**Single-seat electric multicopter: product brief**

**Who and why**
- Farms, ranches and estates need to check fences, stock and flooded ground that a truck can't reach.
- They buy one craft from a dealer, keep it in a shed, and maintain it with ordinary tools.

**Flight**
- Carries 113 kg of pilot and tools.
- Top speed 100 km/h, as our ultralight class allows.
- Hovers for 15 minutes at full load, with charge left for landing.
- After the loss of any one motor or its supply, it still lands under control.
- Empty mass 129 kg at most, batteries included, to stay in the class.

**Handling**
- Stands ready to fly in a bay 4.2 m wide and 6.8 m long.
- The pilot steps in from the side, through a gap of at least 0.7 m between the blade circles.
- One person swaps the batteries by hand; nothing to lift over 10 kg.
- The cockpit takes the customer's tablet: four M4 screws on a 75 mm square.

**Rough use**
- Lands on grass, mud and calm water, and works in rain.
- After one puncture it floats upright, with its power connectors dry.
- Touching down on one corner at 1 m/s leaves the frame straight.
- The harness holds the pilot at 9 g forward.
- A nudge against a low jetty at 0.3 m/s does no damage.

**Making and cost**
- 100 craft a year.
- A premium product: safety and mass come before cost, but tooling must pay back at this volume.
- We are a small light-alloy airframe shop, working largely by hand. We have no furnace that takes a welded frame, and no press for large panels.

---

## What has to stay in the air

I expect to miss the mass target, so I size for 148 kg empty and 261 kg in flight. That weighs 261 × 9.81 = 2,560 N, or 427 N a rotor with six.

When one motor stops, the opposite one must slow too, or the craft tips. Four rotors then carry 640 N each. I ask 735 N of every rotor.

## Blades clear of feet and door

| Layout | Result |
|---|---|
| Four rotors | Losing one leaves no balanced set |
| Eight, in pairs on four arms, same propellers | Two thirds of the disc area: 1.22 times the hover power |
| Six, regular hexagon, 1,612 mm radius | 4,316 mm wide; the nose blades hit the footrest; only 88 mm of side gap |
| Six, long hexagon | 3,764 × 6,164 mm, with an open side |

The long hexagon wins. Nose and tail rotors stand 2,320 mm from the centre, and the side ones 1,612 mm. Neighbouring tips clear by 89 mm. Between front and rear side rotors there is 2,319 − 1,524 = 795 mm to step through.

Propellers of 1,524 mm nearly fill that layout. At 1,200 mm the hover power would rise 1.27 times, and the hover would fall below 15 minutes.

## One drive, six times

Ideal hover power is 427^1.5 / √(2 × 1.225 × 1.824) = 4.2 kW a rotor. At an assumed 75% from battery to air, that is 5.6 kW, or 65 A at 86 V.

- **Torque:** full thrust takes about 57 N m at 2,000 rpm, the motor's rating; its peak is 76. With one drive lost, 57 × 640/735 = 50 N m is enough. A direct-drive outer-rotor motor gives this without a gearbox.
- **Bearings:** in fast flight the rigid propeller puts an estimated 146 N m on the hub. Two 6005 bearings, 47 mm between centres, take 3.1 kN each. With a rating of 11.9 kN that gives about 470 hours at 2,000 rpm, so they are a service item.
- **Shaft:** the nut is tightened to 60 N m, so that rings and spacer share the bending.

## A battery under every motor

One central pack would weigh about 48 kg, need 5 kg of heavy leads and be a single point of failure. Six packs solve all three. Each has 96 cells: 96 × 3.6 V × 5 Ah = 1.73 kWh and 6.5 kg of cells, about 8 kg complete. It slides out of its pod once a sprung pin is pulled. The price is mass far from the centre, which slows the craft's response.

## A frame that stays as welded

6061 yields at about 110 MPa beside a weld, and we can't restore it. The cage's walls are therefore sized for the metal as welded. Its tubes meet at 50 mm sleeves.

A side arm without a strut would put 735 N × 1.115 m = 820 N m on its root weld: 103 MPa in every full-thrust climb. A strut below turns this into a pull. The end struts are worst, at 3.5 kN: 33 MPa across the bolt hole.

Four ties join the nose and tail arms to their neighbours. Two-bladed propellers pulse at up to 67 Hz. A pinned 55 × 1.2 mm tube of 1,414 mm rings at about 75 Hz; a 45 mm one would ring at 62 Hz, inside the band.

## Hanging the pod without trusting its welds

The propeller's moment would tire a welded sheet bracket. A 7075 hanger, milled from angle, runs from the motor's own screws to the arm's tip block. The 2 mm lattice bracket carries battery, electronics, bumper and float. The hanger's weakest row of holes leaves 26.6 × 17 mm: 146 N m / 1,281 mm³ = 114 MPa nominal at the peak of each pulse, under a fatigue limit near 160. Steady thrust adds to that, and the edges of the holes see more, so I must still work both in, and then the hanger needs a fatigue test.

## Afloat with one hole in it

A rigid hull needs a large tool. An inflatable belly float needs only forms and tape, and goes into the cage folded. It holds about 358 litres in seven chambers. With the largest, 104 litres, flat, 254 remain, and the six pod floats add 38: 292 litres for 261 kg. Eight narrow gores keep the stretch of the cloth low, and two windowed ties hold the seat's hollow down.

## Pieces and how we make them

| Pieces | Material | Process, and what it asks |
|---|---|---|
| Cage, struts, ties | 6061-T6 | Sawn and notched tube; vents in closed tubes |
| Roll hoop | 6061-T6 | Bent soft, then aged before welding |
| Arms, root spigots | 6061-T6 | Own extrusions: constant section |
| Brackets, floor, seat, dash | 5052-H32 | Laser and brake |
| Pod hanger | 7075-T6 | Milled from angle |
| Hub, bell | 6061-T6 | Turned, milled |
| Shaft | 42CrMo4 | Turned; journal and bearing shoulder ground together |
| Pod floats, bumpers | HDPE | Rotational moulding: even wall, cheap tools |
| Board hoods, cell holders | PC-ABS V0 | Injection moulding: draft |
| Fairing | ASA, 2 mm | One sheet, bent hot: no double curve |
| Belly float | Coated fabric | Formed gores, taped |
| Computer case | PA12 | Powder printing |

Stators with their magnet rings, controllers, propellers, cells, contactors, sticks and harness are bought.

## Commands, wires and the stop button

Heavy leads never leave a pod. One 6 mm trunk cable runs inside each arm with two command links, two run lines and 14 V. Its 10 mm plug passes every 10.5 mm grommet.

Three computer boards command all pods, and each pod obeys the middle value. Two supply rails draw on three controllers each. One guarded button opens all six contactors.

## Building and mending it

1. Weld, drill and coat the cage; lay in the folded float and inflate it.
2. Slide the arms on their spigots; bolt roots, struts and ties.
3. Build each pod, hang it on two dowels and four bolts, wire it through its open mouth, then close that with cover and bumper.
4. Fit cockpit, fairing, batteries and, last, the propellers; each rotor is balanced with its own.

A damaged arm, pod or battery comes off without cutting a weld.

## Check against the brief

| Target | Verdict |
|---|---|
| 113 kg payload | Met for lift: 6 × 735 = 4,410 N against 2,560 |
| 100 km/h | To be tested; an assumed drag area of 1 m² needs 434 N a rotor |
| 15 min hover | To be tested; 1.73 kWh / 5.6 kW = 18 min to empty |
| One drive lost | Thrust met; yaw control to be tested |
| 129 kg empty | **Missed**: about 148 kg by estimate |
| 4.2 × 6.8 m bay | Met: 3.76 × 6.16 m |
| 0.7 m side gap | Met: 0.795 m |
| 10 kg lift | Met: about 8 kg |
| Ordinary tools | Met for arms and pods, which are bolted on, and for batteries, which a sprung pin holds. **Missed** for the bearings: bonded in, they need heat and a press. Their seats must change, or I ask the buyer whether dealers may exchange whole motors |
| Tablet | Met: 75 mm square on the dash |
| Grass, mud, calm water, rain | To be tested; whole, the floats hold 358 + 38 = 396 litres for 261 kg; on land it stands on the belly float, with the pod floats 25 mm higher; boards are sealed |
| One puncture | **Missed**: enough volume, but water may come within 4 mm of a battery plug, where a ripple wets it: the chamber at fault needs one more bulkhead, and the next worst must then be worked out too |
| 1 m/s on one corner | To be tested; about 105 MPa estimated against 110 |
| 9 g harness | To be tested; the shoulder bar's welds reach 113 MPa, past yield but under a strength of about 165 |
| Jetty nudge | To be tested |
| 100 a year, cost | Processes suit the volume; not costed |

Weak spots as the design stands:
- The mass must come down 19 kg, and by whatever thicker shafts add, or the craft leaves its class. Cells and cage have little to spare, so pods, motors and cockpit must be lightened. If that falls short, I ask the buyer: a heavier class, or a shorter hover?
- Frame resonances may reach the blades' band. A ground vibration test, with gauges at the tie lugs, must settle that before flight.
- The shaft's life depends on the nut's torque, also after each change of bearings. It must last even with a slack nut, or a propeller may fly off; that may take a thicker shaft and a larger bearing at the upper end, as the motor's screws leave no room at the lower.
- The magnet ring's thin yoke saturates and costs some flux. Its maker must show that the motor still gives 57 N m in our aluminium bell, or the yoke must be thicker.
- The blades turn unguarded about 0.6 m above the ground, so nobody approaches before the stop button is pressed. A child won't know that, so the computers start the rotors only when the pilot raises the climb stick to take off, and stop them once the craft has landed and the pilot holds the stick down. Let go too soon, the stick asks for hover: the rotors may turn on, and then only the stop button stops them, not the buckle. Nothing on board sees people: the pilot must look round first, and take off only from clear ground. A switch in the harness buckle keeps the rotors still on the ground until the pilot is strapped in. Whoever runs in during take-off or landing is still in danger. Both dangers stay open: the computers must sense a landing without the stick's help, and blade guards or a sensor for people must be worked out, with their mass.

Open points, not yet in the model that follows:
- The shaft, the bulkhead and the danger from the blades hold up its release.
- So do the mass and the bearings' seats, until they are changed or the buyer has chosen.

design.py (build123d, millimetres) builds the pieces and their assembly, and ends with product, the parts list, where each made piece names the folder of its shop programs. Its other words: bodies: what moves as one, the first standing still; joins: how the copies of a body hold; joints: a tree, each at 0 in the pose drawn; cables: drawn only; order: each copy with the way it comes from, and how far; show: about six seconds of the product at work; carries: the load of its use; yearly: how many are made in a year; spec: the ratings, loads, sizes and flows of such a product; drives: what moves each axis; tools: tool points with their payload; balances: it walks, flies, swims or balances. Part 1 of 5:

FILE: design.py
"""The nose is toward -y, the pilot's left toward +x."""

import functools
import math
from itertools import pairwise

from build123d import *


# Layout: six stations round the cockpit, the nose first and on by the pilot's left
PROP_D = 1524
SIDE_BEARING, SIDE_REACH, END_REACH = 46, 1612, 2320
BEARINGS = (-90, -SIDE_BEARING, SIDE_BEARING, 90, 180 - SIDE_BEARING, 180 + SIDE_BEARING)
NAMES = ("nose", "front left", "rear left", "tail", "rear right", "front right")
SIX, ENDS, SIDES = range(6), (0, 3), (1, 2, 4, 5)
CLOCKWISE, ANTICLOCKWISE = (0, 2, 4), (1, 3, 5)  # senses of rotation
BLADE_BEARING = 35
POD_Z, TOP_Z, KEEL_Z = 25, 440, 54  # pod feet, upper frame, keel ring
SIDE_NODE, END_NODE, SIDE_KEEL, END_KEEL = 472, 1280, 362, 480  # radii of the cage's nodes

# Cage. Tubes are (diameter, wall)
FIT_UP = 0.1  # gap of a notched tube before welding
NODE, NODE_H, KEEL_NODE_H, CAP_T, CAP_VENT = (50, 3), 84, 38, 3, 8
RAIL, HEAVY_RAIL, LIGHT_RAIL = (38, 2), (38, 3), (38, 1.5)  # cross rails; side rails; end rails and bearers
KEEL_TUBE, HEAVY_KEEL, LIGHT_KEEL, UPRIGHT = (35, 2.5), (35, 3), (35, 1.5), (35, 1.6)  # sides; diagonals; cross tubes under the float
FOOT_D, FOOT_TOE, FOOT_T = 70, 40, 4
HOOP, HOOP_H, HOOP_TOP, HOOP_R, HOOP_LEAN, HOOP_START = (38, 3), 840, 161, 150, 10, 12
SOCKET, SOCKET_L = (44, 2.8), 45
STAY, SHOULDER_BAR, SHOULDER_H = (30, 1.2), (32, 3), 426  # as welded, hoop and bar hold the shoulder straps at 9 g
BOSS_D, BOSS_L, BOSS_RISE = 16, 14, 9
CABLE_HOLE, CABLE_BORE, CABLE_DROP = 13, 10.5, 27  # cable way through each node, below its middle; an M8 plug passes
RIVET_HOLE, RIVET_STATIONS = 4.3, (160, 330, 470, 670, 835)  # with room for the coat; along each end rail
VENT, RAIL_BOSS_D, RAIL_BOSS_TAP = 3, 12, 22  # vents of the closed tubes, and tapped bosses through the rails
BEARER_Y, BEARER_SHORT = -570, 6  # tubes under the floor, sawn short of the rails' axes

# Outriggers
BEAM_W, BEAM_H, BEAM_WALL, BEAM_CORNER, BEAM_START = 36, 80, 1.6, 2, 34
SPIGOT_PLAY, SPIGOT_WALL, SPIGOT_END, SPIGOT_RIBS, ROOT_BOLTS = 0.35, 2.5, 135, 10, (58, 115)  # inside the beam's root
STRUT, HEAVY_STRUT, TIE, POST = (35, 1.2), (35, 1.6), (55, 1.2), (32, 1.2)  # the heavy struts are at nose and tail
STRUT_EYE, STRUT_TIP_Z = (55, 14), 392  # the root bolt seen from the keel node; the axis at the tip block
POST_TOP, POST_FOOT = 1352, 1448
LUG_T, LUG_R, TIE_LUG_W, TIE_EYE = 6, 15, 56, 38
ROOT_HOLE, LUG_HOLE = 6.1, 8.1  # close holes, drilled after welding and kept bare
SHEAR_BOLTS = {"Root bolt": (6, 50, 38), "Strut bolt": (8, 52, 38), "Tie bolt": (8, 72, 58)}  # diameter, length, plain shank
SLOT_W, SLOT_DEPTH, EYE_END = 7, 40, 18  # slotted tube ends
BUSH_D, BUSH_HOLE, BUSH_FLANGE_D, BUSH_FLANGE_T = 11.95, 12, 17, 2.5  # anti-crush bushes
BLOCK_L, BLOCK_W, BLOCK_WALL, BLOCK_R, BLOCK_Z = 70, 50, 3, 4, (344, 458)
BLOCK_PLUG_T, BLOCK_PLUG_IN, DRAINS_X, DRAIN_D, DRAIN_HOLE, DRAIN_L = 3, (9, 6), (-18, 18), 18, 13, 10  # a plug at each end of the block, and two drains under it

# Pod. Its x runs outward from the rotor axis, its z up from the foot
FLOAT_R, FLOAT_RIM_Z, FLOAT_TOP_R, FLOAT_H, FLOAT_SOLE_R, FLOAT_BILGE = 140, 82, 97, 160, 32, (92, 29)
FLOAT_SKID = (40, 9)  # where the round skid of the sole meets the bilge
FLOAT_WALL, FLOAT_SCREWS = 2.5, [(x, y) for x in (-48, 30) for y in (-59, 59)]
BRACKET_T, BRACKET_BEND, BRACKET_W, BRACKET_BACK, BRACKET_FRONT, BRACKET_Z = 2, 10, 156, -82, 58, (163, 488)
HEM_R, HEM_LEG, HEM_TOP, BAY_FRONT = 2, 8, 394, 43
LATTICE_Z, LATTICE_ROWS, LATTICE_PITCH, LATTICE_WEB, LATTICE_INNER, LATTICE_OUTER = 182, 5, 40, 7, (-60, -28), (-4, 44)
BASE_HOLE = 90  # lets a driver reach the screws of motor and hanger
GRILLE_SLOT, GRILLE_PITCH, GRILLE_SLOTS = (36, 6), 8, 4  # in the back wall: air goes in at one side, and out at the other
PLATE_T, PLATE_R, PLATE_BORE, AIR_HOLE, AIR_R = 8, 90, 42, 25, 54
PLATE_LAND, PLATE_PLAY = 5, 0.3  # the plate is milled this thin where the bracket is welded to it
COLLAR, COLLAR_H, LAMPS, LAMP_D = (176, 2), 17, 14, 15
LAMP_LEAD, LAMP_LEAD_Z = 12, 12  # open at the collar's rim, where the lead is laid in
SEAT_DEPTH, SEAT_PLAY, MOTOR_DOWEL, MOTOR_DOWEL_HOLE, MOTOR_DOWEL_IN = 1.5, 0.1, (5, 20), 5.2, 8  # the motor's seat is milled after welding and kept bare
PLATE_FIXTURE = [(0, -62), (0, 62)]  # holes that hold the welded pod while the seat is milled
MOUNT_GAP, MOUNT_W, MOUNT_Z, STRAP_T, STRAP_Z, STRAP_EAR, STRAP_SCREW = 19, 56, (338, 458), 2, (398, 432), 20, (-60, 422)
HANGER_W, HANGER_LEG, HANGER_TAPER_Z, HANGER_ARM, HANGER_R = 46, (6, 17), (375, 433), 16, 8  # its leg is thin below and thick above
HANGER_TIP, HANGER_TAPER_X = 6.5, (-19, 15)  # past the inner screws the arm thins to its tip, over the plugs
HANGER_RELIEF, HANGER_RAMP, HANGER_ROOM, HANGER_WAY, HANGER_DRAIN, BOLT_ACCESS = 1.5, 8, 4, 14, 4, 16
MOUNT_ROWS, MOUNT_PITCH, NUT_BAR, DOWEL, DOWEL_HOLE = (358, 440), 24, (41.5, 14, 6), (6, 16), 6.2  # each row has two bolts and a dowel
MOUNT_BOLTS = [(side * MOUNT_PITCH / 2, z) for side in (-1, 1) for z in MOUNT_ROWS]
POD_CABLE_Z = 418
BUMPER_R, BUMPER_X, BUMPER_Z, BUMPER_W, BUMPER_END_R, BUMPER_BACK_R, BUMPER_WALL = 44, 92, 440, 174, 28, 7, 2.5
LATCH_AT, LATCH_D, LATCH_PIN, LATCH_TRAVEL, LATCH_THREAD = (30, 382), 10, 6, 7, 7
# Inside the pod
GUIDE_X, GUIDE_INNER, GUIDE_LEDGE, GUIDE_H, GUIDE_PLAY = (-62, 44), 50, 5, 15, 0.6
BACK_PAD, BACK_PAD_Z, TOP_PAD, TOP_PAD_AT = (60, 20, 11), 300, (80, 12, 3), (-10, 0)  # foam, squeezed by a third
TRAY_T, TRAY_Z, TRAY_X, TRAY_PLAY, TRAY_SIDE_X, TRAY_SIDE_H, TRAY_RAKE = 2.5, 396, (-76, 40), 0.4, (-44, 30), 21, 8
TRAY_SCREW_X, TRAY_SCREW_Z, BUMPER_SCREW_Y = (-30, 18), 413, 40
BAY_COVER_Z, BAY_TAB_Z, BAY_TAB_L, BAY_SCREW_X, BAY_SCREW_Z = (399, 482), 428, 18, 29, (440, 470)
ESC_SIZE, ESC_AT, ESC_HOLES, ESC_STUDS, ESC_STUD, ESC_STUD_Z = (96, 60, 38), (-25, 39.5), (84, 48), (-20, 0, 20), (14, 12), 20
FAN, FAN_X, FAN_Y, TUNNEL_L, FIN_GAP, FIN_PITCH, FIN_GAPS = (40, 28), -48, 47, 60, 1.7, 2.7, 10
CONTACTOR, CONTACTOR_FEET, CONTACTOR_AT, CONTACTOR_HOLES, CONTACTOR_POLES, CONTACTOR_BOOT = (56, 39, 64), (81, 14, 10), (-3, -49.5), 69, 26, (16, 14)
STUD_D, STUD_L = 4, 20  # flush self-clinching studs under its feet
PLUG_X, PLUG_Y, PLUG_LOW, PLUG_ROOM, PLUG_PINS_Z, PLUG_PIN = (-70, -46), (-66.5, -51.5), 352, 2, (362, 382), (8, 20)
PLUG_FLANGE, PLUG_SCREWS = (28, 34, 11), [(-52, -39), (-68, -39)]
POD_BOARD, POD_BOARD_AT, POD_BOARD_HOLES, STANDOFF_L, BOARD_T = (90, 30), (-18, -10), 80, 8, 1.6
POD_PLUGS = {"trunk": (26, 11), "light": (35, -11), "latch": (27, -11), "controller": (17, -11), "battery": (18, 3.6), "contactor": (18, -3.8)}
HOOD, HOOD_WALL, HOOD_STEP, HOOD_BOSS, HOOD_DRAFT, HOOD_ROUND = (96, 35.5, 18.5), 2, (38, 37.5), (8, 9), 0.6, 2.6
HOOD_SCREWS, HOOD_SOCKETS = [(-69, -10), (33, -21), (28, 10.5)], {"trunk": (3, -10), "light": (20, -2), "latch": (20, -18)}
M8_HOLE, M8_FLATS, M8_OUT, M8_IN, M8_MATE = 8.4, 10, 8, 8, 3.5  # sealed M8 panel sockets
ELBOW_D, ELBOW_AXIS, TRUNK_TAIL, SIGNAL_TAIL, TAIL_BEARINGS = 11, 16, (10, 24), (7, 18), {"trunk": 180, "light": -45, "latch": -45}  # their right-angle plugs
STRAIGHT_PLUG = (10, 32)  # across and long: the plugs at the computer case

# Motor
BELL_D, BELL_H, BELL_Z, BELL_BOSS_D, BELL_BOSS_H = 180, 56, 514, 84, 7
PROP_HUB_D, PROP_HUB_H, CLAMP_T, LOCK_WASHER = 90, 28, 4, (10.8, 6.5, 1.8)
# Inside the motor
BELL_FLOOR, BELL_STEP, BELL_WINDOW, SPOKES, SPOKE_W = 5, 0.6, (48, 82), 6, 12
STATOR_D, STATOR_BORE, STATOR_H, COIL_H, SLOTS = 164, 110, 28, 40, 36
MAGNET_D, MAGNET_BORE, MAGNET_H, POLES, BOND = 175, 165.4, 30, 42, 0.06
BEARING_BORE, BEARING_D, BEARING_W, BEARING_RISE, SPACER_L, HUB_GRIP, SHAFT_GRIP = 25, 47, 12, 3, 35, 0.035, 0.01  # bearing 6005, clearance C4, in R7 and on k5
HUB_FOOT_D, HUB_FLANGE_D, HUB_FLANGE_Z, HUB_SEAT_Z, HUB_SHOULDER_D, HUB_WINDOW, HUB_SPOKE_W = 72, 116, 26, 31, 42, (28, 51), 5
HUB_PCD, HUB_TAP, FLANGE_PCD, PROP_PCD = 60, 16, 42, 64
SHAFT_TAIL, SHAFT_THREAD, SHAFT_RELIEF, SHAFT_SHOULDER_D, SHAFT_FLANGE_D, SHAFT_FLANGE_T, SHAFT_BORE = 5.5, 6.5, 2.5, 31, 54, 6, 14
PILOT_D, PILOT_PLAY, PILOT_L, BELL_CBORE = 20, 0.04, 28, (9.5, 5.5)
INNER_SPACER = (31, 25.2)
BEARING_CORNER = 0.6  # corner of a 6005's bore, and the fillet at the shaft's shoulder
FLANGE_FILLET = 2  # under the shaft's flange, where the propeller's moment reverses at every turn
# Blade sections: radius, chord, thickness, pitch angle
BLADE = [(28, 64, 23, 0), (75, 74, 21, 11), (140, 102, 15, 25), (230, 125, 12, 27), (350, 118, 10, 20.5), (500, 96, 7.5, 16.7), (640, 70, 5.5, 14.7), (725, 46, 3.6, 13.9), (PROP_D / 2, 16, 1.6, 13.5)]
AEROFOIL = [(-0.6, 0), (-0.3, 0.34), (0.05, 0.6), (0.3, 0.48), (0.4, 0), (0.3, -0.33), (0.05, -0.4), (-0.3, -0.2), (-0.6, 0)]

# Battery. Its z runs up from its underside
PACK_X, PACK_W, PACK_BEND, SLEEVE_T, BOTTOM_T, LID_T, SEAM = (-72, 86), 138, 10, 1, 2, 4, 0.2
HANDLE_W, HANDLE_EDGE, HANDLE_FOOT, HANDLE_X, HANDLE_RISE = 20, 4, 14, (118, 134), 54
GAUGE, GAUGE_LAMPS, GAUGE_LAMP_D = (96, 10, 1), 7, 6
GAUGE_WAY, GAUGE_HOLE = (42, 94), 4  # heights of its lead's way through the handle, from the middle
LID_STEP, LID_GROOVE, SEAL_GAP = 2, 3, 0.5  # the lid reaches into the sleeve, and sealant fills the gap
CUP_D, CUP_L, CUP_BORE, CUP_DEPTH, CUP_LEAD_IN = 12, 7.5, 6.5, 6, 0.8  # blind seat of the latch pin
PACK_VENT, PACK_VENT_HOLE, PACK_VENT_AT = (32, 1), 22, (35, 110)  # in the back
# Inside the battery: three modules, each of eight groups of four 21700 cells
CELL_D, CELL_L, COLUMNS, ROWS, LAYERS, COLUMN_PITCH, ROW_PITCH, CELL_CENTRE = 21.2, 70.2, 8, 4, 3, 18.6, 25.5, (7, 10.9)
LINK_T, LINK_R, TERMINAL_T, TERMINAL_W, TAB_Y, TAB_H, TAB_HOLE_Z, BARRIER_T = 0.3, 7, 1, 16, -52, 16, 9, 1
BAR_W, FUSE_BAR_W, BAR_T, MINUS_X, MINUS_Z, PLUS_Z, BLADE_BOSS = 14, 18, 2, -34, 173, 210, (12, 4.5)
CUSHION_SIZE, CUSHION_R, CUSHION_T, CUSHION_GAP = (148, 92), 8, 4, 2.5
HOLDER_T, HOLDER_Z, HOLDER_PLAY, HOLDER_EDGE, HOLDER_FINGER, CELL_HOLE, CELL_LEAD_IN = 2, (8, 31), 0.25, -47, 7, 21.5, 0.4
ROD_D, ROD_TAP = 6, 9
BMS, BMS_AT = (80, 165), (19, -50)
BMS_PLUGS = {"bus": (28, 62), "gauge": (28, 71), "taps": [(-12, -76), (-12, 5)], "thermistors": [(2, -33), (2, 48)]}
PACK_SOCKET_L, PACK_SOCKET_W, PACK_SOCKET_SCREWS, SHROUD_WALL, SHROUD_FLOOR = 38, 19, (-20, -12), 2, 5
FUSE_BODY, FUSE_BLADE, FUSE_HOLES = (19, 29, 10.6), (16, 68), 51  # MEGA, with holes for M6

# Belly float. Half its outline at its widest, from bow to stern
SKIN_T, BULKHEAD_T, WIDEST_Z = 1, 0.5, 260
FLOAT_OUTLINE = [(0, -1315), (135, -1215), (270, -960), (362, -680), (345, -450), (258, -300), (296, -150), (306, 0), (296, 150), (258, 300), (330, 430), (335, 580), (276, 765), (142, 905), (0, 940)]
# Its waterlines: height, shares of the outline's width, bow and stern, and the skin's slope there
BOTTOM_LINES = [(WIDEST_Z, 1, 1, 1, 0), (185, 0.98, 0.94, 1, 10), (110, 0.92, 0.84, 0.96, 25), (50, 0.78, 0.72, 0.84, 45), (15, 0.6, 0.58, 0.66, 65), (0, 0.42, 0.42, 0.46, 80)]
TOP_LINES = [(WIDEST_Z, 1, 1, 1, 0), (310, 0.97, 1, 0.96, -8), (360, 0.88, 0.985, 0.9, -25), (392, 0.74, 0.96, 0.86, -50), (405, 0.58, 0.92, 0.82, -75)]
KEEL_GROOVE, STRUT_GROOVE, GROOVE_FLANK = (28, 80), (24, 24), 35  # half width and height of their roofs
DIMPLE_AT, DIMPLE_R, DIMPLE_H = (266, -285, -10), 104, 230  # where each front upright and its strut's bolt pinch the waist
SADDLE = [(-296, 425), (-276, 368), (85, 265), (165, 265), (250, 425)]
BELT_Y, BELT_W = 100, 28
SEAM_X, SEAMS_Z, TAPE_W, TAPE_T = 160, (110, 230), 30, 0.5  # seams of its eight gores, and their tape
BULKHEADS_Y = {"Bow bulkhead": -740, "Front bulkhead": -480, "Middle bulkhead": 120, "Rear bulkhead": 340, "Quarter bulkhead": 520, "Stern bulkhead": 690}
SADDLE_TIES_Y, TIE_WINDOW, TIE_WINDOWS = {"Front saddle tie": -225, "Rear saddle tie": -55}, 110, ((0, 185), 140, 3)  # windows: their middle, pitch and number
VALVES, VALVE_HOLE, VALVE_REACH = [(0, -778), (0, -660), (0, -430), (0, 272), (0, 430), (105, 655), (45, 725)], 24, 56  # one for each chamber, behind the seat or under a hole in floor or deck
FLOAT_PAD, FLOAT_PAD_R, FLOAT_PAD_SLOPE = (280, 80, 28), 20, 20  # saddles through which the float lifts the cage

# Fairing and rear cover
FAIRING_T, NOSE, RIDGE_SLOPE, RIDGE_W, FAIRING_R, FAIRING_FLARE = 2, (-1330, 497), 39, 24, 150, 16.5
FAIRING_EDGE = [(-870, 921), (-700, 931), (-555, 911), (-455, 882), (-310, 819), (-224, 765), (-187, 710), (-178, 640), (-204, 498)]
FAIRING_SCREWS = [(-246, 743), (-238, 636)]
SKIRT_Y, SKIRT_H, SKIRT_SCREW_Z, SKIRT_SCREWS_Y, LEG_SCREW = (-1120, -530), 58, 510, (-1095, -915, -735, -555), (-372, 520)  # fixings of the lower edges
FAIRING_HOLE, FAIRING_WASHER = 8.5, (15, 5.3, 1.2)  # held at its ridge, the fairing slides under the other washers as it warms
COVER_T, COVER_TOP, COVER_SLOPE, COVER_L, COVER_W, COVER_FOLD, COVER_FOOT = 1, (440, 865), 33, 660, (146, 48), 72, 20
COVER_SCREWS = (-190, 190)

# Cockpit
SHEET_T, BEND_R, FLOOR_T, FLOOR_EDGE, FLOOR_END, DECK_FRONT, DECK_TAIL_W = 2, 3, 1.5, 13, 1225, 385, 56
DECK_WINDOWS = [((0, 435), (380, 60)), ((0, 686), (280, 120)), ((0, 900), (120, 120))]
FOOTREST_Y, FOOTREST_W, FOOTREST_FOOT, FOOTREST_BOLT_X, FOOTREST_TAB, FOOTREST_WING = -850, 240, 30, 100, 26, 100
DASH_Z, DASH_Y, DASH_LEG_Y, DASH_FOOT_Y, DASH_FOOT, DASH_LIP = 770, (-320, -135), -222, (-462, -386), 42, 16
STICK_AT, STICK_BASE, STICK_HOLE, STICK_HOLES, STICK_SWING, SWITCH_AT, SWITCH_HOLE = (205, -175), 64, 50, 52, 20, (135, -285), 22.3
GUARD_D, GUARD_H, FLAP_HINGE, FLAP_T, FLAP_SWING = 54, 42, -30.5, 2, 100
WHEEL_AT, WHEEL_D, WHEEL_T, WHEEL_SWING = (0, 12, 128), 22, 7, 30
TABLET_SIZE, TABLET_FOLD, TABLET_TAB, TABLET_MID, VESA = (210, 135, 12), 115, (200, 125), 72, 75
HIP, SEAT_LEAN, SEAT_W, SEAT_BEND, SEAT_LIP, SEAT_BOLT_X = (122, 320), 18, 430, 6, 42, 190
SEAT_DRAIN = 12  # the bend at the hip stops short of each cheek, and lets rain and spray out
SEAT_BACK = [(215, 640), (122, 720), (112, 950)]
CHEEK = [(-362, 461), (-314, 461), (-300, 420), (10, 319), (130, 303), (190, 464), (365, 464), (365, 492), (215, 650), (135, 650), (90, 510), (-20, 490), (-255, 525), (-362, 488)]
CHEEK_FOOT, CHEEK_HOLE = (44, 38), ((245, 530), 60)
TRIM_T, TRIM_GRIP, TRIM_TOP = 2, 7, 412  # on the cheeks' lower edges, toward the float
SEAT_RIB, SEAT_RIB_R, SEAT_RIBS, SPINE = (25, 1.5), 2, (130, 270), (60, 920)  # square tubes under the squab and behind the back, from the hip
SHELF_W, SHELF_T, SHELF_DROP, SHELF_BOLT_X = 300, 3, 50, 125
HARNESS_W, WEBBING_T, HARNESS_X, HARNESS_S, HARNESS_BOLT_Y, LAP_AT = 48, 2, 64, 638, 380, (150, 88)
ANCHOR_T, ANCHOR_R, ANCHOR_W, ANCHOR_SLOT, ANCHOR_BAR, ANCHOR_TAIL = 3, 14, 64, (50, 6), (33, 42), 66
# Cushion sections: distance from the hip, half width, height of the middle and of the bolsters
BACK_CUSHION = [(70, 208, 40, 62), (160, 210, 41, 78), (250, 212, 42, 88), (340, 214, 42, 92), (430, 218, 42, 92), (520, 229, 42, 88), (610, 228, 42, 76), (700, 166, 42, 58), (790, 131, 45, 59), (880, 124, 46, 59), (966, 70, 28, 30)]
BASE_CUSHION = [(12, 206, 38, 56), (100, 209, 42, 68), (188, 210, 42, 72), (276, 210, 42, 71), (364, 209, 42, 62), (450, 196, 22, 28)]

# Avionics
CASE, CASE_Y, CASE_WALL, CASE_RIM, CASE_EAR, EAR_T, DAMPER = (196, 110, 50), 565, 2.5, (9, 7), 14, 4, (15, 15)
GASKET, GASKET_LAND, GASKET_GROOVE, CASE_SCREW_OUT = (3.5, 3), 1, (4, 2), 5.5
PORT_PITCH, PORT_Z = 17, 34
PORT_ROWS = (
    ("front right", "range finder", "travel stick", "tablet", "key", "stop B", "stop A", "climb stick", "nose", "front left", "satellite antenna"),
    ("rear right", "right radio", "vent", "tail", "buffer", "left radio", "rear left"),
)
COMPUTER_BOARD, COMPUTER_HOLES, COMPUTER_Z, COMPUTER_PLUG, LANES_X = (52, 70), (44, 62), 7, (0, 29), (-58, 0, 58)
DISTRIBUTION_BOARD, DISTRIBUTION_HOLES, DISTRIBUTION_Z, LANE_PLUG_Y, PLUG_ROWS = (170, 90), (160, 80), 22, 39, ((-28, -38), (29, 20))
REST_D, RESTS = 5, [(side * x, y) for side in (1, -1) for x, y in ((21, -42), (29, 12))]  # under the distribution board, against the push on its plugs
BUFFER, BUFFER_Y, CLAMP_W, CLAMP_FOOT, CLAMP_TAB = (90, 70, 101), 790, 30, 24, (24, 14)
RADIO_AT, RANGER, RANGER_Z, RANGER_R, RANGER_TAB_T = (41, 1172), (44, 44, 42), 196, 1464, 3
RANGER_SCREWS = [(x, -19) for x in (-13, 13)]
HOLE = {3: 3.4, 4: 4.5, 5: 5.5, 6: 6.6, 8: 9, 10: 10.5}  # clearance holes
CLINCH = {4: (5.4, 7.9, 2), 5: (6.4, 8.7, 2), 6: (8.7, 11, 4)}  # self-clinching nuts: hole, body, height
WASHER = {4: (9, 4.3, 0.8), 6: (12, 6.4, 1.6), 10: (20, 10.5, 2)}  # outside, bore, thickness
RIVET_NUT_HOLE, INSERT_HOLE, SINK = 7, 4, {3: 6.72, 5: 11.2}

UP = (Align.CENTER, Align.CENTER, Align.MIN)
DOWN = (Align.CENTER, Align.CENTER, Align.MAX)
CUT = Mode.SUBTRACT


def sin(angle):
    return math.sin(math.radians(angle))


def cos(angle):
    return math.cos(math.radians(angle))


def tan(angle):
    return math.tan(math.radians(angle))


def heading(a, b):
    """Bearing in plan of the line from a to b."""
    return math.degrees(math.atan2(b.Y - a.Y, b.X - a.X))


def polar(radius, bearing, z=0):
    return Vector(radius * cos(bearing), radius * sin(bearing), z)


def grid(dx, dy, at=(0, 0)):
    return [(at[0] + i * dx / 2, at[1] + j * dy / 2) for i in (-1, 1) for j in (-1, 1)]


def place(frame, *point):
    """A point of a frame, in the craft's axes."""
    return (frame * Pos(*point)).position


def spot(plane, y, z):
    """The point of a plane that has this y and z."""
    n, o = plane.z_dir, plane.origin
    return Vector(o.X - (n.Y * (y - o.Y) + n.Z * (z - o.Z)) / n.X, y, z)


def flat(plane, point):
    return tuple(plane.to_local_coords(point))[:2]


def flange(parent, a, b, angle, t, r):
    """A bend on the edge a-b of a sheet that lies to its left; up is positive. Gives the bend, and the plane of the flange: x along the edge, y away from it."""
    a, b = parent.from_local_coords(a), parent.from_local_coords(b)
    root = Plane((a + b) / 2, x_dir=a - b, z_dir=parent.z_dir)
    pivot, half = Pos(0, 0, t + r if angle > 0 else -r), (b - a).length / 2
    edge = Face(Wire.make_polygon([root.from_local_coords((x, 0, z)) for x, z in ((-half, 0), (half, 0), (half, t), (-half, t))]))
    bend = Solid.revolve(edge, abs(angle), Axis((root.location * pivot).position, root.x_dir * math.copysign(1, angle)))
    return bend, Plane(root.location * pivot * Rot(angle, 0, 0) * pivot.inverse())


# Places that follow from the sizes
REACH = [END_REACH if k in ENDS else SIDE_REACH for k in SIX]
STATION = [Rot(0, 0, a) for a in BEARINGS]
POD = [STATION[k] * Pos(REACH[k], 0, POD_Z) for k in SIX]
NODES = [STATION[k] * Pos(END_NODE if k in ENDS else SIDE_NODE, 0, TOP_Z) for k in SIX]
KEELS = [STATION[k] * Pos(END_KEEL if k in ENDS else SIDE_KEEL, 0, KEEL_Z) for k in SIX]
NODE_X, NODE_Y = SIDE_NODE * cos(SIDE_BEARING), SIDE_NODE * sin(SIDE_BEARING)
KEEL_X, KEEL_Y = SIDE_KEEL * cos(SIDE_BEARING), SIDE_KEEL * sin(SIDE_BEARING)
RAIL_TOP = TOP_Z + RAIL[0] / 2
FLOOR_Z = RAIL_TOP + FLOOR_T
END_RAILS, KEEL_DIAGONALS = [(1, 0), (2, 3), (4, 3), (5, 0)], [(1, 0), (2, 3), (4, 3), (5, 0)]
END_RAIL_L = (NODES[0].position - NODES[1].position).length
END_RAIL_BEARING = heading(NODES[1].position, NODES[0].position)
SPIGOT_W = BEAM_W - 2 * (BEAM_WALL + SPIGOT_PLAY)
UPRIGHT_RISE = TOP_Z - KEEL_Z - (NODE_H + KEEL_NODE_H) / 2 - 2 * CAP_T
UPRIGHT_LEAN = math.degrees(math.atan2(SIDE_NODE - SIDE_KEEL, UPRIGHT_RISE))
UPRIGHT_L = UPRIGHT_RISE / cos(UPRIGHT_LEAN)
CAP_Z = TOP_Z + NODE_H / 2 + CAP_T
HOOP_AT = Pos(0, NODE_Y, CAP_Z) * Rot(90 - HOOP_LEAN, 0, 0)
HOOP_SPLAY = math.degrees(math.atan2(NODE_X - HOOP_TOP, HOOP_H))
HOOP_APEX = place(HOOP_AT, 0, HOOP_H, 0)
SOCKET_MITRE = math.degrees(math.acos(cos(HOOP_LEAN) * cos(HOOP_SPLAY)))
SHOULDER_HALF = NODE_X - SHOULDER_H * tan(HOOP_SPLAY)
SHOULDER = place(HOOP_AT, 0, SHOULDER_H, 0)
STAY_FOOT = Vector(0, END_NODE, CAP_Z)
STAY_L = (HOOP_APEX - STAY_FOOT).length
STAY_SLOPE = math.degrees(math.asin((HOOP_APEX.Z - CAP_Z) / STAY_L))
BOSS_Z = HOOP_APEX.Z + HOOP[0] / 2 + BOSS_RISE
STRAP_X = BRACKET_BACK - STRAP_T
HANGER_X = STRAP_X - MOUNT_GAP
BLOCK_X = HANGER_X - BLOCK_L / 2
BEAM_Z = TOP_Z - POD_Z
TIES = [((0, 1), (1, -1)), ((3, -1), (2, 1)), ((3, 1), (4, -1)), ((0, -1), (5, 1))]  # station and side of each end
TIE_ENDS = [[place(POD[k], BLOCK_X, side * (BLOCK_W / 2 + TIE_EYE), BEAM_Z) for k, side in tie] for tie in TIES]
TIE_L = (TIE_ENDS[0][1] - TIE_ENDS[0][0]).length
PLATE_Z = BRACKET_Z[1] + PLATE_LAND
BAY_TOP = PLATE_Z - PLATE_T
HANGER_T = HANGER_ARM + HANGER_RELIEF
HANGER_UNDER, TIP_UNDER = BAY_TOP - HANGER_T, BAY_TOP - HANGER_TIP
MOTOR_SCREWS = [tuple(polar(HUB_PCD / 2, 30 + n * 360 / SPOKES))[:2] for n in range(SPOKES)]
HANGER_SCREWS, SIDE_SCREWS = ([at for at in MOTOR_SCREWS if (abs(at[1]) < HANGER_W / 2) == through] for through in (True, False))
ARM_SCREWS, TIP_SCREWS = ([at for at in HANGER_SCREWS if side * at[0] > 0] for side in (-1, 1))
MOTOR_DOWEL_AT = (HUB_PCD / 2, 0)
BEARINGS_Z = BEARING_RISE, BEARING_RISE + BEARING_W + SPACER_L
HUB_H = BEARINGS_Z[1] + BEARING_W
MAGNET_Z = PLATE_Z + HUB_SEAT_Z + (STATOR_H - MAGNET_H) / 2
SHAFT_Z = PLATE_Z - SHAFT_TAIL
SHAFT_FACE = BELL_Z + BELL_H - BELL_FLOOR - SHAFT_Z
PROP_Z = BELL_Z + BELL_H + BELL_BOSS_H
ROTOR = [POD[k] * Rot(0, 0, BLADE_BEARING - BEARINGS[k]) for k in SIX]
BAY_HALF = BRACKET_W / 2 - BRACKET_T
TRAY_TOP, TRAY_HALF = TRAY_Z + TRAY_T, BAY_HALF - TRAY_PLAY
FAN_Z = TRAY_TOP + ESC_SIZE[2] + FAN[0] / 2
BUMPER_BACK = BAY_FRONT + 0.5
BAY_COVER_X = BUMPER_BACK - 1 - SHEET_T
PACK_Z = BRACKET_Z[0] + GUIDE_LEDGE
PACK = [pod * Pos(0, 0, PACK_Z) for pod in POD]
MODULE_H = BARRIER_T + TERMINAL_T + CELL_L + LINK_T
LAYER_Z = [BOTTOM_T + BARRIER_T + TERMINAL_T + n * MODULE_H for n in range(LAYERS)]
LID_Z = LAYER_Z[-1] + CELL_L + LINK_T + CUSHION_GAP
PACK_MID, PACK_L, STACK_HALF = sum(PACK_X) / 2, PACK_X[1] - PACK_X[0], (LID_Z - BOTTOM_T) / 2
STACK_MID = BOTTOM_T + STACK_HALF
HANDLE_SCREW = (PACK_X[1] + HANDLE_FOOT / 2, 0)


def cell_at(column, row):
    return CELL_CENTRE[0] + (column - (COLUMNS - 1) / 2) * COLUMN_PITCH, CELL_CENTRE[1] + (row - (ROWS - 1) / 2 + (column % 2 - 0.5) / 2) * ROW_PITCH


CELLS = [cell_at(c, r) for c in range(COLUMNS) for r in range(ROWS)]
RODS = [(cell_at(c, 0)[0], CELL_CENTRE[1] + side * 2 * ROW_PITCH) for c, side in ((2, 1), (6, 1), (1, -1), (5, -1))]
SOCKET_SCREWS = [(x, sum(PLUG_Y) / 2) for x in PACK_SOCKET_SCREWS]
LID_SCREWS = [*RODS, HANDLE_SCREW, *SOCKET_SCREWS]
TAB_X, TAB_Z = [cell_at(c, 0)[0] for c in (0, COLUMNS - 1)], [z + TAB_HOLE_Z for z in LAYER_Z]
PLUS_X = TAB_X[1] - FUSE_HOLES
TRAY_SCREWS, CONTACTOR_STUDS = [*grid(*ESC_HOLES, ESC_AT), *PLUG_SCREWS, *HOOD_SCREWS], [(CONTACTOR_AT[0] + i * CONTACTOR_HOLES / 2, CONTACTOR_AT[1]) for i in (-1, 1)]
STANDOFFS = [(POD_BOARD_AT[0] + i * POD_BOARD_HOLES / 2, POD_BOARD_AT[1]) for i in (-1, 1)]
RIDGE = Plane(Pos(0, *NOSE) * Rot(RIDGE_SLOPE, 0, 0))
FAIRING_SIDE = Plane(RIDGE.location * Pos(RIDGE_W / 2, 0, -FAIRING_R) * Rot(0, 90 - FAIRING_FLARE, 0) * Pos(0, 0, FAIRING_R))
FOOTREST_BEND = (BEND_R + SHEET_T) * tan((90 - RIDGE_SLOPE) / 2)
FOOTREST_CORNER = RIDGE.to_local_coords(Vector(0, FOOTREST_Y, FLOOR_Z))
RIDGE_SCREW = RIDGE.location * Pos(0, FOOTREST_CORNER.Y + SHEET_T + BEND_R + FOOTREST_TAB / 2, 0)
FOOTREST_BOLT_Y = FOOTREST_Y + FOOTREST_BEND + FOOTREST_FOOT / 2
FOOTREST_BOLTS = [(side * FOOTREST_BOLT_X, FOOTREST_BOLT_Y) for side in (1, -1)]
DASH_TOP = Plane.XY.offset(DASH_Z - SHEET_T)
DASH_FOLD = math.degrees(math.acos(FAIRING_SIDE.z_dir.Z))
DASH_EDGE = [flat(DASH_TOP, spot(FAIRING_SIDE.offset(-FAIRING_T - SHEET_T - BEND_R), y, DASH_Z - SHEET_T - BEND_R)) for y in DASH_Y]
DASH_LEG = flange(DASH_TOP, *DASH_EDGE, -DASH_FOLD, SHEET_T, BEND_R)
DASH_HEEL = [flat(DASH_LEG[1], spot(DASH_LEG[1], y, FLOOR_Z + SHEET_T + BEND_R * (1 + cos(DASH_FOLD)))) for y in DASH_FOOT_Y]
DASH_SOLE = flange(DASH_LEG[1], *DASH_HEEL, DASH_FOLD - 180, SHEET_T, BEND_R)
DASH_SCREWS = [(side * p.X, p.Y) for side in (1, -1) for x in (-24, 24) for p in [DASH_SOLE[1].from_local_coords((x, DASH_FOOT - 11))]]
SKIRT_EDGE = [tuple(spot(FAIRING_SIDE.offset(-FAIRING_T - FLOOR_T - BEND_R), y, FLOOR_Z + BEND_R))[:2] for y in SKIRT_Y]
TABLET_HOLDER = flange(DASH_TOP, (TABLET_TAB[0] / 2, DASH_Y[1]), (-TABLET_TAB[0] / 2, DASH_Y[1]), TABLET_FOLD, SHEET_T, BEND_R)
TABLET_AT = TABLET_HOLDER[1].location * Pos(0, TABLET_MID, 0)
STICKS = [Pos(side * STICK_AT[0], STICK_AT[1], DASH_Z) for side in (1, -1)]
STOP_AT, KEY_AT = (Pos(side * SWITCH_AT[0], SWITCH_AT[1], DASH_Z) for side in (1, -1))
BACK = Plane(Pos(0, *HIP) * Rot(90 - SEAT_LEAN, 0, 0))
SQUAB = Plane(Pos(0, *HIP) * Rot(-SEAT_LEAN, 0, 0) * Rot(0, 0, 180))
SHELF_Z = SHOULDER.Z + SHOULDER_BAR[0] / 2
SHELF_S = (SHELF_Z - HIP[1]) / cos(SEAT_LEAN) - SHELF_DROP / 2 - 4
LAP_BOLT = SQUAB.from_local_coords((0, *LAP_AT))
CHEEK_HEEL = RAIL_TOP + SHEET_T + BEND_R
COVER_ROOF = Plane(Pos(0, *COVER_TOP) * Rot(-COVER_SLOPE, 0, 0))
COVER_EDGE = [(COVER_W[0], 0), (COVER_W[1], COVER_L)]
COVER_SIDE = flange(COVER_ROOF, *COVER_EDGE, -COVER_FOLD, COVER_T, BEND_R)
COVER_TILT = math.degrees(math.acos(COVER_SIDE[1].z_dir.Z))
COVER_HEEL = [flat(COVER_SIDE[1], spot(COVER_SIDE[1], y, FLOOR_Z + (BEND_R + COVER_T) * (1 - cos(COVER_TILT)))) for y in (COVER_TOP[0], COVER_TOP[0] + COVER_L * cos(COVER_SLOPE) - 12)]
COVER_SOLE = flange(COVER_SIDE[1], *COVER_HEEL, COVER_TILT, COVER_T, BEND_R)
COVER_HOLES = [(side * p.X, p.Y) for side in (1, -1) for x in COVER_SCREWS for p in [COVER_SOLE[1].from_local_coords((x, COVER_FOOT / 2))]]
CASE_AT = Pos(0, CASE_Y, FLOOR_Z + DAMPER[1])
DAMPERS = grid(CASE[0] + 2 * CASE_EAR, CASE[1] - 30)
LID_HOLES = CASE[0] + 2 * CASE_SCREW_OUT, CASE[1] + 2 * CASE_SCREW_OUT
CASE_SCREWS = [*grid(LID_HOLES[0] - 4, LID_HOLES[1] - 4), *grid(LID_HOLES[0] / 3, LID_HOLES[1]), (LID_HOLES[0] / 2, 0), (-LID_HOLES[0] / 2, 0)]
LANE_POSTS = [at for x in LANES_X for at in grid(*COMPUTER_HOLES, (x, 0))]
PORTS = {name: Pos((i - (len(row) - 1) / 2) * PORT_PITCH, side * CASE[1] / 2, PORT_Z) * Rot(-90 * side, 0, 0) for side, row in zip((-1, 1), PORT_ROWS) for i, name in enumerate(row)}
DISTRIBUTION_PLUGS = {name: ((i - (len(row) - 1) / 2) * spread, ys[i % 2]) for row, ys, spread in zip(PORT_ROWS, PLUG_ROWS, (14, 22)) for i, name in enumerate(row) if name != "vent"}
PORTS["buckle"], DISTRIBUTION_PLUGS["buckle"] = Pos(CASE[0] / 2, 0, PORT_Z) * Rot(0, 90, 0), (72, 6)  # in the case's left end
FLOAT_TOP, FLOAT_PADS_Y = TOP_LINES[-1][0], (BEARER_Y, -NODE_Y, NODE_Y)
FLOAT_WALLS_Y = {**BULKHEADS_Y, **SADDLE_TIES_Y}

WALL_TAPES = {name: f"{name} tape" for name in FLOAT_WALLS_Y}
GORES = {"Float bottom": (0, 0), "Float top": (1, 0), **{f"{hand} {name} gore": (tier, side) for hand, side in (("Left", 1), ("Right", -1)) for tier, name in enumerate(("bilge", "side", "shoulder"))}}
BUFFER_SCREWS = [(side * (BUFFER[0] / 2 + 0.5 + FLOOR_T + BEND_R + CLAMP_FOOT / 2), BUFFER_Y) for side in (1, -1)]


def along(a, b):
    """A level frame at a whose x points to b."""
    return Pos(a) * Rot(0, 0, heading(a, b))


def rail_x(y):
    """Distance of an end rail's axis from the centre line."""
    return NODE_X * (END_NODE - abs(y)) / (END_NODE - NODE_Y)


def beam_length(k):
    return REACH[k] + BLOCK_X - BLOCK_L / 2 - math.hypot(NODES[k].position.X, NODES[k].position.Y) - BEAM_START


def strut_line(k):
    """Radius of the strut's root bolt, its slope, and its length from there to the tip block."""
    root = (END_KEEL if k in ENDS else SIDE_KEEL) + STRUT_EYE[0]
    run, rise = REACH[k] + BLOCK_X - BLOCK_L / 2 - root, STRUT_TIP_Z - KEEL_Z - STRUT_EYE[1]
    return root, math.degrees(math.atan2(rise, run)), math.hypot(run, rise)


def strut_z(radius):
    """Height of the axis of an end strut."""
    root, slope, _ = strut_line(0)
    return KEEL_Z + STRUT_EYE[1] + (radius - root) * tan(slope)


STRUTS = [KEELS[k] * Pos(STRUT_EYE[0], 0, STRUT_EYE[1]) * Rot(0, -strut_line(k)[1], 0) for k in SIX]
POST_DROP = TOP_Z - BEAM_H / 2 - strut_z(POST_FOOT)
POST_LEAN = math.degrees(math.atan2(POST_FOOT - POST_TOP, POST_DROP))
POST_L = POST_DROP / cos(POST_LEAN)
POST_SKEW = POST_LEAN - strut_line(0)[1]
RIVETS = [place(along(NODES[a].position, NODES[b].position), s, 0, 0) for a, b in END_RAILS for s in RIVET_STATIONS]
RANGER_AT = STATION[0] * Pos(RANGER_R, 0, RANGER_Z)


# ---------------------------------------------------------------- cage

def ring(tube):
    """The section of a round tube."""
    with BuildSketch() as section:
        Circle(tube[0] / 2)
        Circle(tube[0] / 2 - tube[1], mode=CUT)
    return section.sketch


def beam_section(inset, wall):
    """Round on top and flat below; inset from the beam's outside."""
    with BuildSketch() as section:
        for i, mode in ((inset, Mode.ADD), (inset + wall, CUT)):
            half, low, crown, corner = BEAM_W / 2 - i, i - BEAM_H / 2, (BEAM_H - BEAM_W) / 2, max(BEAM_CORNER - i, 1)
            with BuildLine():
                FilletPolyline((-half, crown), (-half, low), (half, low), (half, crown), radius=corner)
                ThreePointArc((half, crown), (0, crown + half), (-half, crown))
            make_face(mode=mode)
    return section.sketch


def notch(neighbours=(), spigot=None):
    """What is cut from a level tube that leaves a node along +x: the sleeve, half the wedge toward each neighbour's bearing, and a spigot's side."""
    with BuildSketch() as room:
        Circle(NODE[0] / 2 + FIT_UP)
        for bearing in neighbours:
            side = math.copysign(1, bearing)
            with Locations(Rot(0, 0, bearing / 2) * Pos(45, side * (20 - FIT_UP))):
                Rectangle(90, 40)
        if spigot:
            with Locations(Rot(0, 0, spigot) * Pos(45, 0)):
                Rectangle(90, SPIGOT_W + 2 * FIT_UP)
    return room.sketch


def notches(length, first, last):
    """Both notches of a level tube; the far one is seen from its own node."""
    return first + Pos(length, 0) * Rot(0, 0, 180) * last


def level_tube(tube, length, cuts, holes):
    """Along x; the holes are (x, diameter), and go down through both walls."""
    with BuildPart() as part:
        extrude(Plane.YZ * ring(tube), amount=length)
        extrude(cuts, amount=tube[0], both=True, mode=CUT)
        for x, d in holes:
            with Locations((x, 0, 0)):
                Hole(d / 2)
    return part.part


def boss_holes(middle, x):
    """A vent, and a seat for a boss to each side of it."""
    return [(middle, VENT), *((middle + side * x, RAIL_BOSS_D + 2 * FIT_UP) for side in (1, -1))]


END_TO_CROSS = 180 + END_RAIL_BEARING
END_RAIL = (LIGHT_RAIL, END_RAIL_L, notches(END_RAIL_L, notch([-END_TO_CROSS], -SIDE_BEARING - END_RAIL_BEARING), notch([180 - 2 * END_TO_CROSS])), [(x, RIVET_HOLE) for x in RIVET_STATIONS])
CROSS_RAIL = (RAIL, 2 * NODE_X, notches(2 * NODE_X, notch([END_TO_CROSS, -90]), notch([-END_TO_CROSS, 90])), boss_holes(NODE_X, SEAT_BOLT_X))
SIDE_RAIL = (HEAVY_RAIL, 2 * NODE_Y, notches(2 * NODE_Y, notch([90]), notch([-90])), [(NODE_Y, VENT)])
KEEL_TO_CROSS, DIAGONAL_L = 180 + heading(KEELS[1].position, KEELS[0].position), (KEELS[1].position - KEELS[0].position).length
KEEL_SIDE = (KEEL_TUBE, 2 * KEEL_Y, notches(2 * KEEL_Y, notch(), notch()), [(KEEL_Y, VENT)])
KEEL_DIAGONAL = (HEAVY_KEEL, DIAGONAL_L, notches(DIAGONAL_L, notch([-KEEL_TO_CROSS]), notch()), [(DIAGONAL_L / 2, VENT)])
KEEL_CROSS = (LIGHT_KEEL, 2 * KEEL_X, notches(2 * KEEL_X, notch([KEEL_TO_CROSS]), notch([-KEEL_TO_CROSS])), [(KEEL_X, VENT)])
FLOOR_BEARER, FOOTREST_BEARER = (rail_x(BEARER_Y), [(0, VENT)]), (rail_x(FOOTREST_BOLT_Y), boss_holes(0, FOOTREST_BOLT_X))


def make_end_rail():
    return level_tube(*END_RAIL)


def make_cross_rail():
    return level_tube(*CROSS_RAIL)


def make_side_rail():
    return level_tube(*SIDE_RAIL)


def make_keel_tube():
    return level_tube(*KEEL_SIDE)


def make_keel_diagonal():
    return level_tube(*KEEL_DIAGONAL)


def make_keel_cross_tube():
    """Closes two diagonals to a triangle, so that the pull of an end strut doesn't bend them when its pod touches down first."""
    return level_tube(*KEEL_CROSS)


def bearer(half, holes):
    """Lies across the front end rails, whose axes are half to each side."""
    with BuildPart() as part:
        extrude(Plane.YZ * ring(LIGHT_RAIL), amount=half - BEARER_SHORT, both=True)
        with Locations(*(Pos(side * half, 0, 0) * Rot(0, 0, side * (END_RAIL_BEARING + 90)) * Rot(90, 0, 0) for side in (1, -1))):
            Cylinder(RAIL[0] / 2 + FIT_UP, 120, mode=CUT)
        for x, d in holes:
            with Locations((x, 0, 0)):
                Hole(d / 2)
    return part.part


def make_floor_bearer():
    return bearer(*FLOOR_BEARER)


def make_footrest_bearer():
    return bearer(*FOOTREST_BEARER)


def make_rail_boss():
    """Blind, so that no screw's end meets the belly float."""
    with BuildPart() as boss:
        Cylinder(RAIL_BOSS_D / 2, RAIL[0], align=DOWN)
        Hole(3, RAIL_BOSS_TAP)  # M6
        Hole(2.5, RAIL_BOSS_TAP + 3)
    return boss.part


def make_node_sleeve():
    with BuildPart() as sleeve:
        extrude(ring(NODE), amount=NODE_H / 2, both=True)
        with Locations(Plane.YZ * Pos(0, -CABLE_DROP)):
            Hole(CABLE_HOLE / 2)
    return sleeve.part


def make_keel_sleeve():
    with BuildPart() as sleeve:
        extrude(ring(NODE), amount=KEEL_NODE_H / 2, both=True)
    return sleeve.part


def make_node_cap():
    with BuildPart() as cap:
        Cylinder(NODE[0] / 2, CAP_T, align=UP)
        Hole(CAP_VENT / 2)
    return cap.part


def make_foot_plate():
    with BuildPart() as plate:
        with BuildSketch():
            Circle(FOOT_D / 2)
            with Locations((FOOT_TOE / 2, 0)):
                SlotCenterToCenter(FOOT_TOE, 24)
            fillet([v for v in vertices() if 0 < v.X < FOOT_D / 2 and abs(v.Y) > 1], 10)
            Circle(CAP_VENT / 2, mode=CUT)  # drain
        extrude(amount=FOOT_T)
    return plate.part


def make_strut_lug():
    with BuildPart() as lug:
        with BuildSketch():
            Polygon((NODE[0] / 2, -KEEL_NODE_H / 2), (FOOT_TOE + 8, -KEEL_NODE_H / 2), (STRUT_EYE[0] + 9, STRUT_EYE[1] - 12), (STRUT_EYE[0] - 6, STRUT_EYE[1] + 13), (NODE[0] / 2, KEEL_NODE_H / 2), align=None)
            with Locations(STRUT_EYE):
                Circle(LUG_R)
                Circle(LUG_HOLE / 2, mode=CUT)
        extrude(amount=LUG_T / 2, both=True)
    return lug.part


def mitred_tube(tube, length, first, last):
    """Along z, with its ends cut at these angles about y."""
    with BuildPart() as part:
        extrude(Pos(0, 0, -tube[0]) * ring(tube), amount=length + 2 * tube[0])
        split(bisect_by=Plane(Rot(0, -first, 0)), keep=Keep.TOP)
        split(bisect_by=Plane(Pos(0, 0, length) * Rot(0, -last, 0)), keep=Keep.BOTTOM)
    return part.part


def make_upright():
    return mitred_tube(UPRIGHT, UPRIGHT_L, UPRIGHT_LEAN, UPRIGHT_LEAN)


def make_hoop_socket():
    return mitred_tube(SOCKET, SOCKET_L, SOCKET_MITRE, 0)


HOOP_FOOT = (NODE_X - HOOP_START * sin(HOOP_SPLAY), HOOP_START * cos(HOOP_SPLAY))


def make_roll_hoop():
    with BuildPart() as hoop:
        with BuildLine() as path:
            FilletPolyline(HOOP_FOOT, (HOOP_TOP, HOOP_H), (-HOOP_TOP, HOOP_H), (-HOOP_FOOT[0], HOOP_FOOT[1]), radius=HOOP_R)
        sweep(Plane(HOOP_FOOT, z_dir=(-sin(HOOP_SPLAY), cos(HOOP_SPLAY), 0)) * ring(HOOP), path.line)
        with Locations(Pos(0, HOOP_H, 0) * Rot(HOOP_LEAN - 90, 0, 0)):  # seat of the antenna boss
            Cylinder(BOSS_D / 2 + FIT_UP, HOOP[0], align=UP, mode=CUT)
        with Locations(Pos(0, HOOP_H, 0) * Rot(180 + HOOP_LEAN - STAY_SLOPE, 0, 0)):  # vents the stay
            Cylinder(VENT / 2, HOOP[0], align=UP, mode=CUT)
    return hoop.part


def make_shoulder_bar():
    with BuildPart() as bar:
        extrude(Plane.YZ * ring(SHOULDER_BAR), amount=SHOULDER_HALF, both=True)
        with Locations(*(Pos(side * SHOULDER_HALF, 0, 0) * Rot(0, -side * HOOP_SPLAY, 0) for side in (1, -1))):
            Cylinder(HOOP[0] / 2 + FIT_UP, 80, mode=CUT)
        with Locations(Plane.XZ):
            Hole(VENT / 2)
    return bar.part


def make_hoop_stay():
    with BuildPart() as stay:
        extrude(Plane.YZ.offset(-STAY[0]) * ring(STAY), amount=STAY_L + STAY[0])
        split(bisect_by=Plane((0, 0, 0), z_dir=(sin(STAY_SLOPE), cos(STAY_SLOPE), 0)), keep=Keep.TOP)
        with Locations((STAY_L, 0, 0)):
            Cylinder(HOOP[0] / 2 + FIT_UP, 80, mode=CUT)
    return stay.part


def make_antenna_boss():
    with BuildPart() as boss:
        Cylinder(BOSS_D / 2, BOSS_L, align=DOWN)
        chamfer(boss.edges().filter_by(GeomType.CIRCLE).sort_by(Axis.Z)[-1], 0.5)
        Hole(4)  # M8
    return boss.part


def spigot_section():
    """A rib above the bolts and one below take their squeeze."""
    with BuildSketch() as section:
        add(beam_section(BEAM_WALL + SPIGOT_PLAY, SPIGOT_WALL))
        with GridLocations(0, SPIGOT_RIBS, 1, 2):
            Rectangle(SPIGOT_W - SPIGOT_WALL, SPIGOT_WALL)
    return section.sketch


def make_root_spigot():
    with BuildPart() as spigot:
        extrude(Plane.YZ * spigot_section(), amount=SPIGOT_END)
        Cylinder(NODE[0] / 2 + FIT_UP, 2 * BEAM_H, mode=CUT)
        with Locations(*(Plane.XZ * Pos(x, 0) for x in ROOT_BOLTS)):
            Hole(ROOT_HOLE / 2)
    return spigot.part


# ---------------------------------------------------------------- outriggers

def beam(k):
    with BuildPart() as part:
        extrude(Plane.YZ * beam_section(0, BEAM_WALL), amount=beam_length(k))
        with Locations(*(Plane.XZ * Pos(x - BEAM_START, 0) for x in ROOT_BOLTS)):
            Hole(ROOT_HOLE / 2)
    return part.part


def make_side_beam():
    return beam(1)


def make_end_boom():
    return beam(0)


def lug_slot():
    """The slot in a tube's end, about the bolt; the tube runs on along +x."""
    with BuildSketch() as slot:
        with Locations((-EYE_END, 0)):
            SlotOverall(2 * SLOT_DEPTH, SLOT_W)
    return slot.sketch


def strut_tip(k):
    """What the tip block and the beam's underside take off a strut, seen from the side."""
    _, slope, length = strut_line(k)
    with BuildSketch() as room:
        with Locations(Pos(length, 0) * Rot(0, 0, -slope)):
            with Locations((40 - FIT_UP, 0)):
                Rectangle(80, 120)
            with Locations((-20, TOP_Z - BEAM_H / 2 - STRUT_TIP_Z - FIT_UP + 30)):
                Rectangle(160, 60)
    return room.sketch


def strut(k, tube):
    with BuildPart() as part:
        extrude(Plane.YZ.offset(-EYE_END) * ring(tube), amount=strut_line(k)[2] + 2 * EYE_END)
        extrude(Plane.XZ * strut_tip(k), amount=STRUT[0], both=True, mode=CUT)
        extrude(lug_slot(), amount=STRUT[0], both=True, mode=CUT)
        with Locations(Plane.XZ):
            Hole(BUSH_HOLE / 2)
    return part.part


def make_side_strut():
    return strut(1, STRUT)


def make_end_strut():
    return strut(0, HEAVY_STRUT)


def make_end_post():
    with BuildPart() as post:
        extrude(Plane.YZ.offset(-POST[0]) * ring(POST), amount=POST_L + POST[0] + 10)
        split(bisect_by=Plane((0, 0, 0), z_dir=(cos(POST_LEAN), 0, -sin(POST_LEAN))), keep=Keep.TOP)
        with Locations(Pos(POST_L, 0, 0) * Rot(0, POST_SKEW, 0)):
            Cylinder(STRUT[0] / 2 + FIT_UP, 90, mode=CUT)
            Box(40, 60, 90, align=(Align.MIN, Align.CENTER, Align.CENTER), mode=CUT)
        with Locations((POST_L / 2, 0, 0)):
            Hole(VENT / 2)
    return post.part


def make_tie():
    with BuildPart() as tie:
        extrude(Plane.YZ.offset(-EYE_END) * ring(TIE), amount=TIE_L + 2 * EYE_END)
        extrude(Plane.XZ * notches(TIE_L, lug_slot(), lug_slot()), amount=TIE[0], both=True, mode=CUT)
        with Locations((0, 0, 0), (TIE_L, 0, 0)):
            Hole(BUSH_HOLE / 2)
    return tie.part


def make_tie_lug():
    with BuildPart() as lug:
        with BuildSketch():
            Polygon((-TIE_LUG_W / 2, 0), (TIE_LUG_W / 2, 0), (LUG_R * cos(20), TIE_EYE + LUG_R * sin(20)), (-LUG_R * cos(20), TIE_EYE + LUG_R * sin(20)), align=None)
            with Locations((0, TIE_EYE)):
                Circle(LUG_R)
                Circle(LUG_HOLE / 2, mode=CUT)
        extrude(amount=LUG_T / 2, both=True)
    return lug.part


def bush(tube):
    """From the tube's crest down to the lug."""
    with BuildPart() as part:
        Cylinder(BUSH_D / 2, (tube[0] - LUG_T) / 2, align=DOWN)
        chamfer(part.edges().filter_by(GeomType.CIRCLE).sort_by(Axis.Z)[0], 0.4)
        Cylinder(BUSH_FLANGE_D / 2, BUSH_FLANGE_T, align=UP)
        Hole(LUG_HOLE / 2)
    return part.part


def make_strut_bush():
    return bush(STRUT)


def make_tie_bush():
    return bush(TIE)


def mount_holes(pin=DOWEL_HOLE):
    """For the four bolts and two dowels that join a pod to its outrigger."""
    with BuildSketch() as holes:
        with Locations(*MOUNT_BOLTS):
            Circle(HOLE[6] / 2)
        with Locations(*((0, z) for z in MOUNT_ROWS)):
            Circle(pin / 2)
    return holes.sketch


def make_nut_bar():
    """Lies inside the tip block, where its dowel holds it."""
    with BuildPart() as bar:
        with BuildSketch():
            RectangleRounded(*NUT_BAR[:2], 3)
        extrude(amount=NUT_BAR[2])
        Hole(DOWEL[0] / 2)
        with GridLocations(MOUNT_PITCH, 0, 2, 1):
            Hole(3)  # M6
    return bar.part


def make_tip_block():
    with BuildPart() as block:
        with BuildSketch(Plane.XY.offset(BLOCK_Z[0])):
            RectangleRounded(BLOCK_L, BLOCK_W, BLOCK_R)
            RectangleRounded(BLOCK_L - 2 * BLOCK_WALL, BLOCK_W - 2 * BLOCK_WALL, BLOCK_R - BLOCK_WALL, mode=CUT)
        extrude(amount=BLOCK_Z[1] - BLOCK_Z[0])
        extrude(Plane.YZ * mount_holes(DOWEL[0]), amount=BLOCK_L, mode=CUT)
        with Locations(Plane.YZ * Pos(0, POD_CABLE_Z)):
            Hole(CABLE_HOLE / 2)
    return block.part


def make_ranger_bracket():
    """Hangs under the nose strut; the range finder is screwed below its foot."""
    web = Plane((0, RANGER_TAB_T / 2, 0), x_dir=(1, 0, 0), z_dir=(0, -1, 0))
    half, heel = RANGER[0] / 2, RANGER_TAB_T + BEND_R
    under = [(x, strut_z(RANGER_R + x) - STRUT[0] / 2 / cos(strut_line(0)[1]) - RANGER_Z) for x in (14, -46)]
    with BuildPart() as bracket:
        with BuildSketch(web):
            Polygon((-half, heel), (half, heel), (half, heel + 14), *under, (-half, heel + 14), align=None)
        extrude(amount=RANGER_TAB_T)
        bend, foot = flange(web, (-half, heel), (half, heel), 90, RANGER_TAB_T, BEND_R)
        add(bend)
        with BuildSketch(foot):
            Rectangle(RANGER[0], 24, align=(Align.CENTER, Align.MIN))
        extrude(amount=RANGER_TAB_T)
        with Locations(*RANGER_SCREWS):
            Hole(HOLE[4] / 2)
    return bracket.part


# ---------------------------------------------------------------- pod

def pod_float_body(inset):
    with BuildPart() as body:
        with BuildSketch(Plane.XZ) as profile:
            with BuildLine():
                Polyline((FLOAT_R, FLOAT_RIM_Z), (FLOAT_TOP_R, FLOAT_H), (-FLOAT_TOP_R, FLOAT_H), (-FLOAT_R, FLOAT_RIM_Z))
                Line((-FLOAT_SOLE_R, 0), (FLOAT_SOLE_R, 0))
                for side in (1, -1):
                    Line((side * FLOAT_SOLE_R, 0), (side * FLOAT_SKID[0], FLOAT_SKID[1]))
                    ThreePointArc(*((side * r, z) for r, z in (FLOAT_SKID, FLOAT_BILGE, (FLOAT_R, FLOAT_RIM_Z))))
            make_face()
            fillet(profile.vertices(), 9)
            if inset:
                offset(amount=-inset, mode=Mode.REPLACE)
            split(bisect_by=Plane.YZ)
        revolve(axis=Axis.Z)
    return body.part


def make_pod_float():
    with BuildPart() as shell:
        add(pod_float_body(0))
        add(pod_float_body(FLOAT_WALL), mode=CUT)
        with Locations(*((x, y, FLOAT_H) for x, y in FLOAT_SCREWS)):
            Hole(RIVET_NUT_HOLE / 2, 10)
    return shell.part
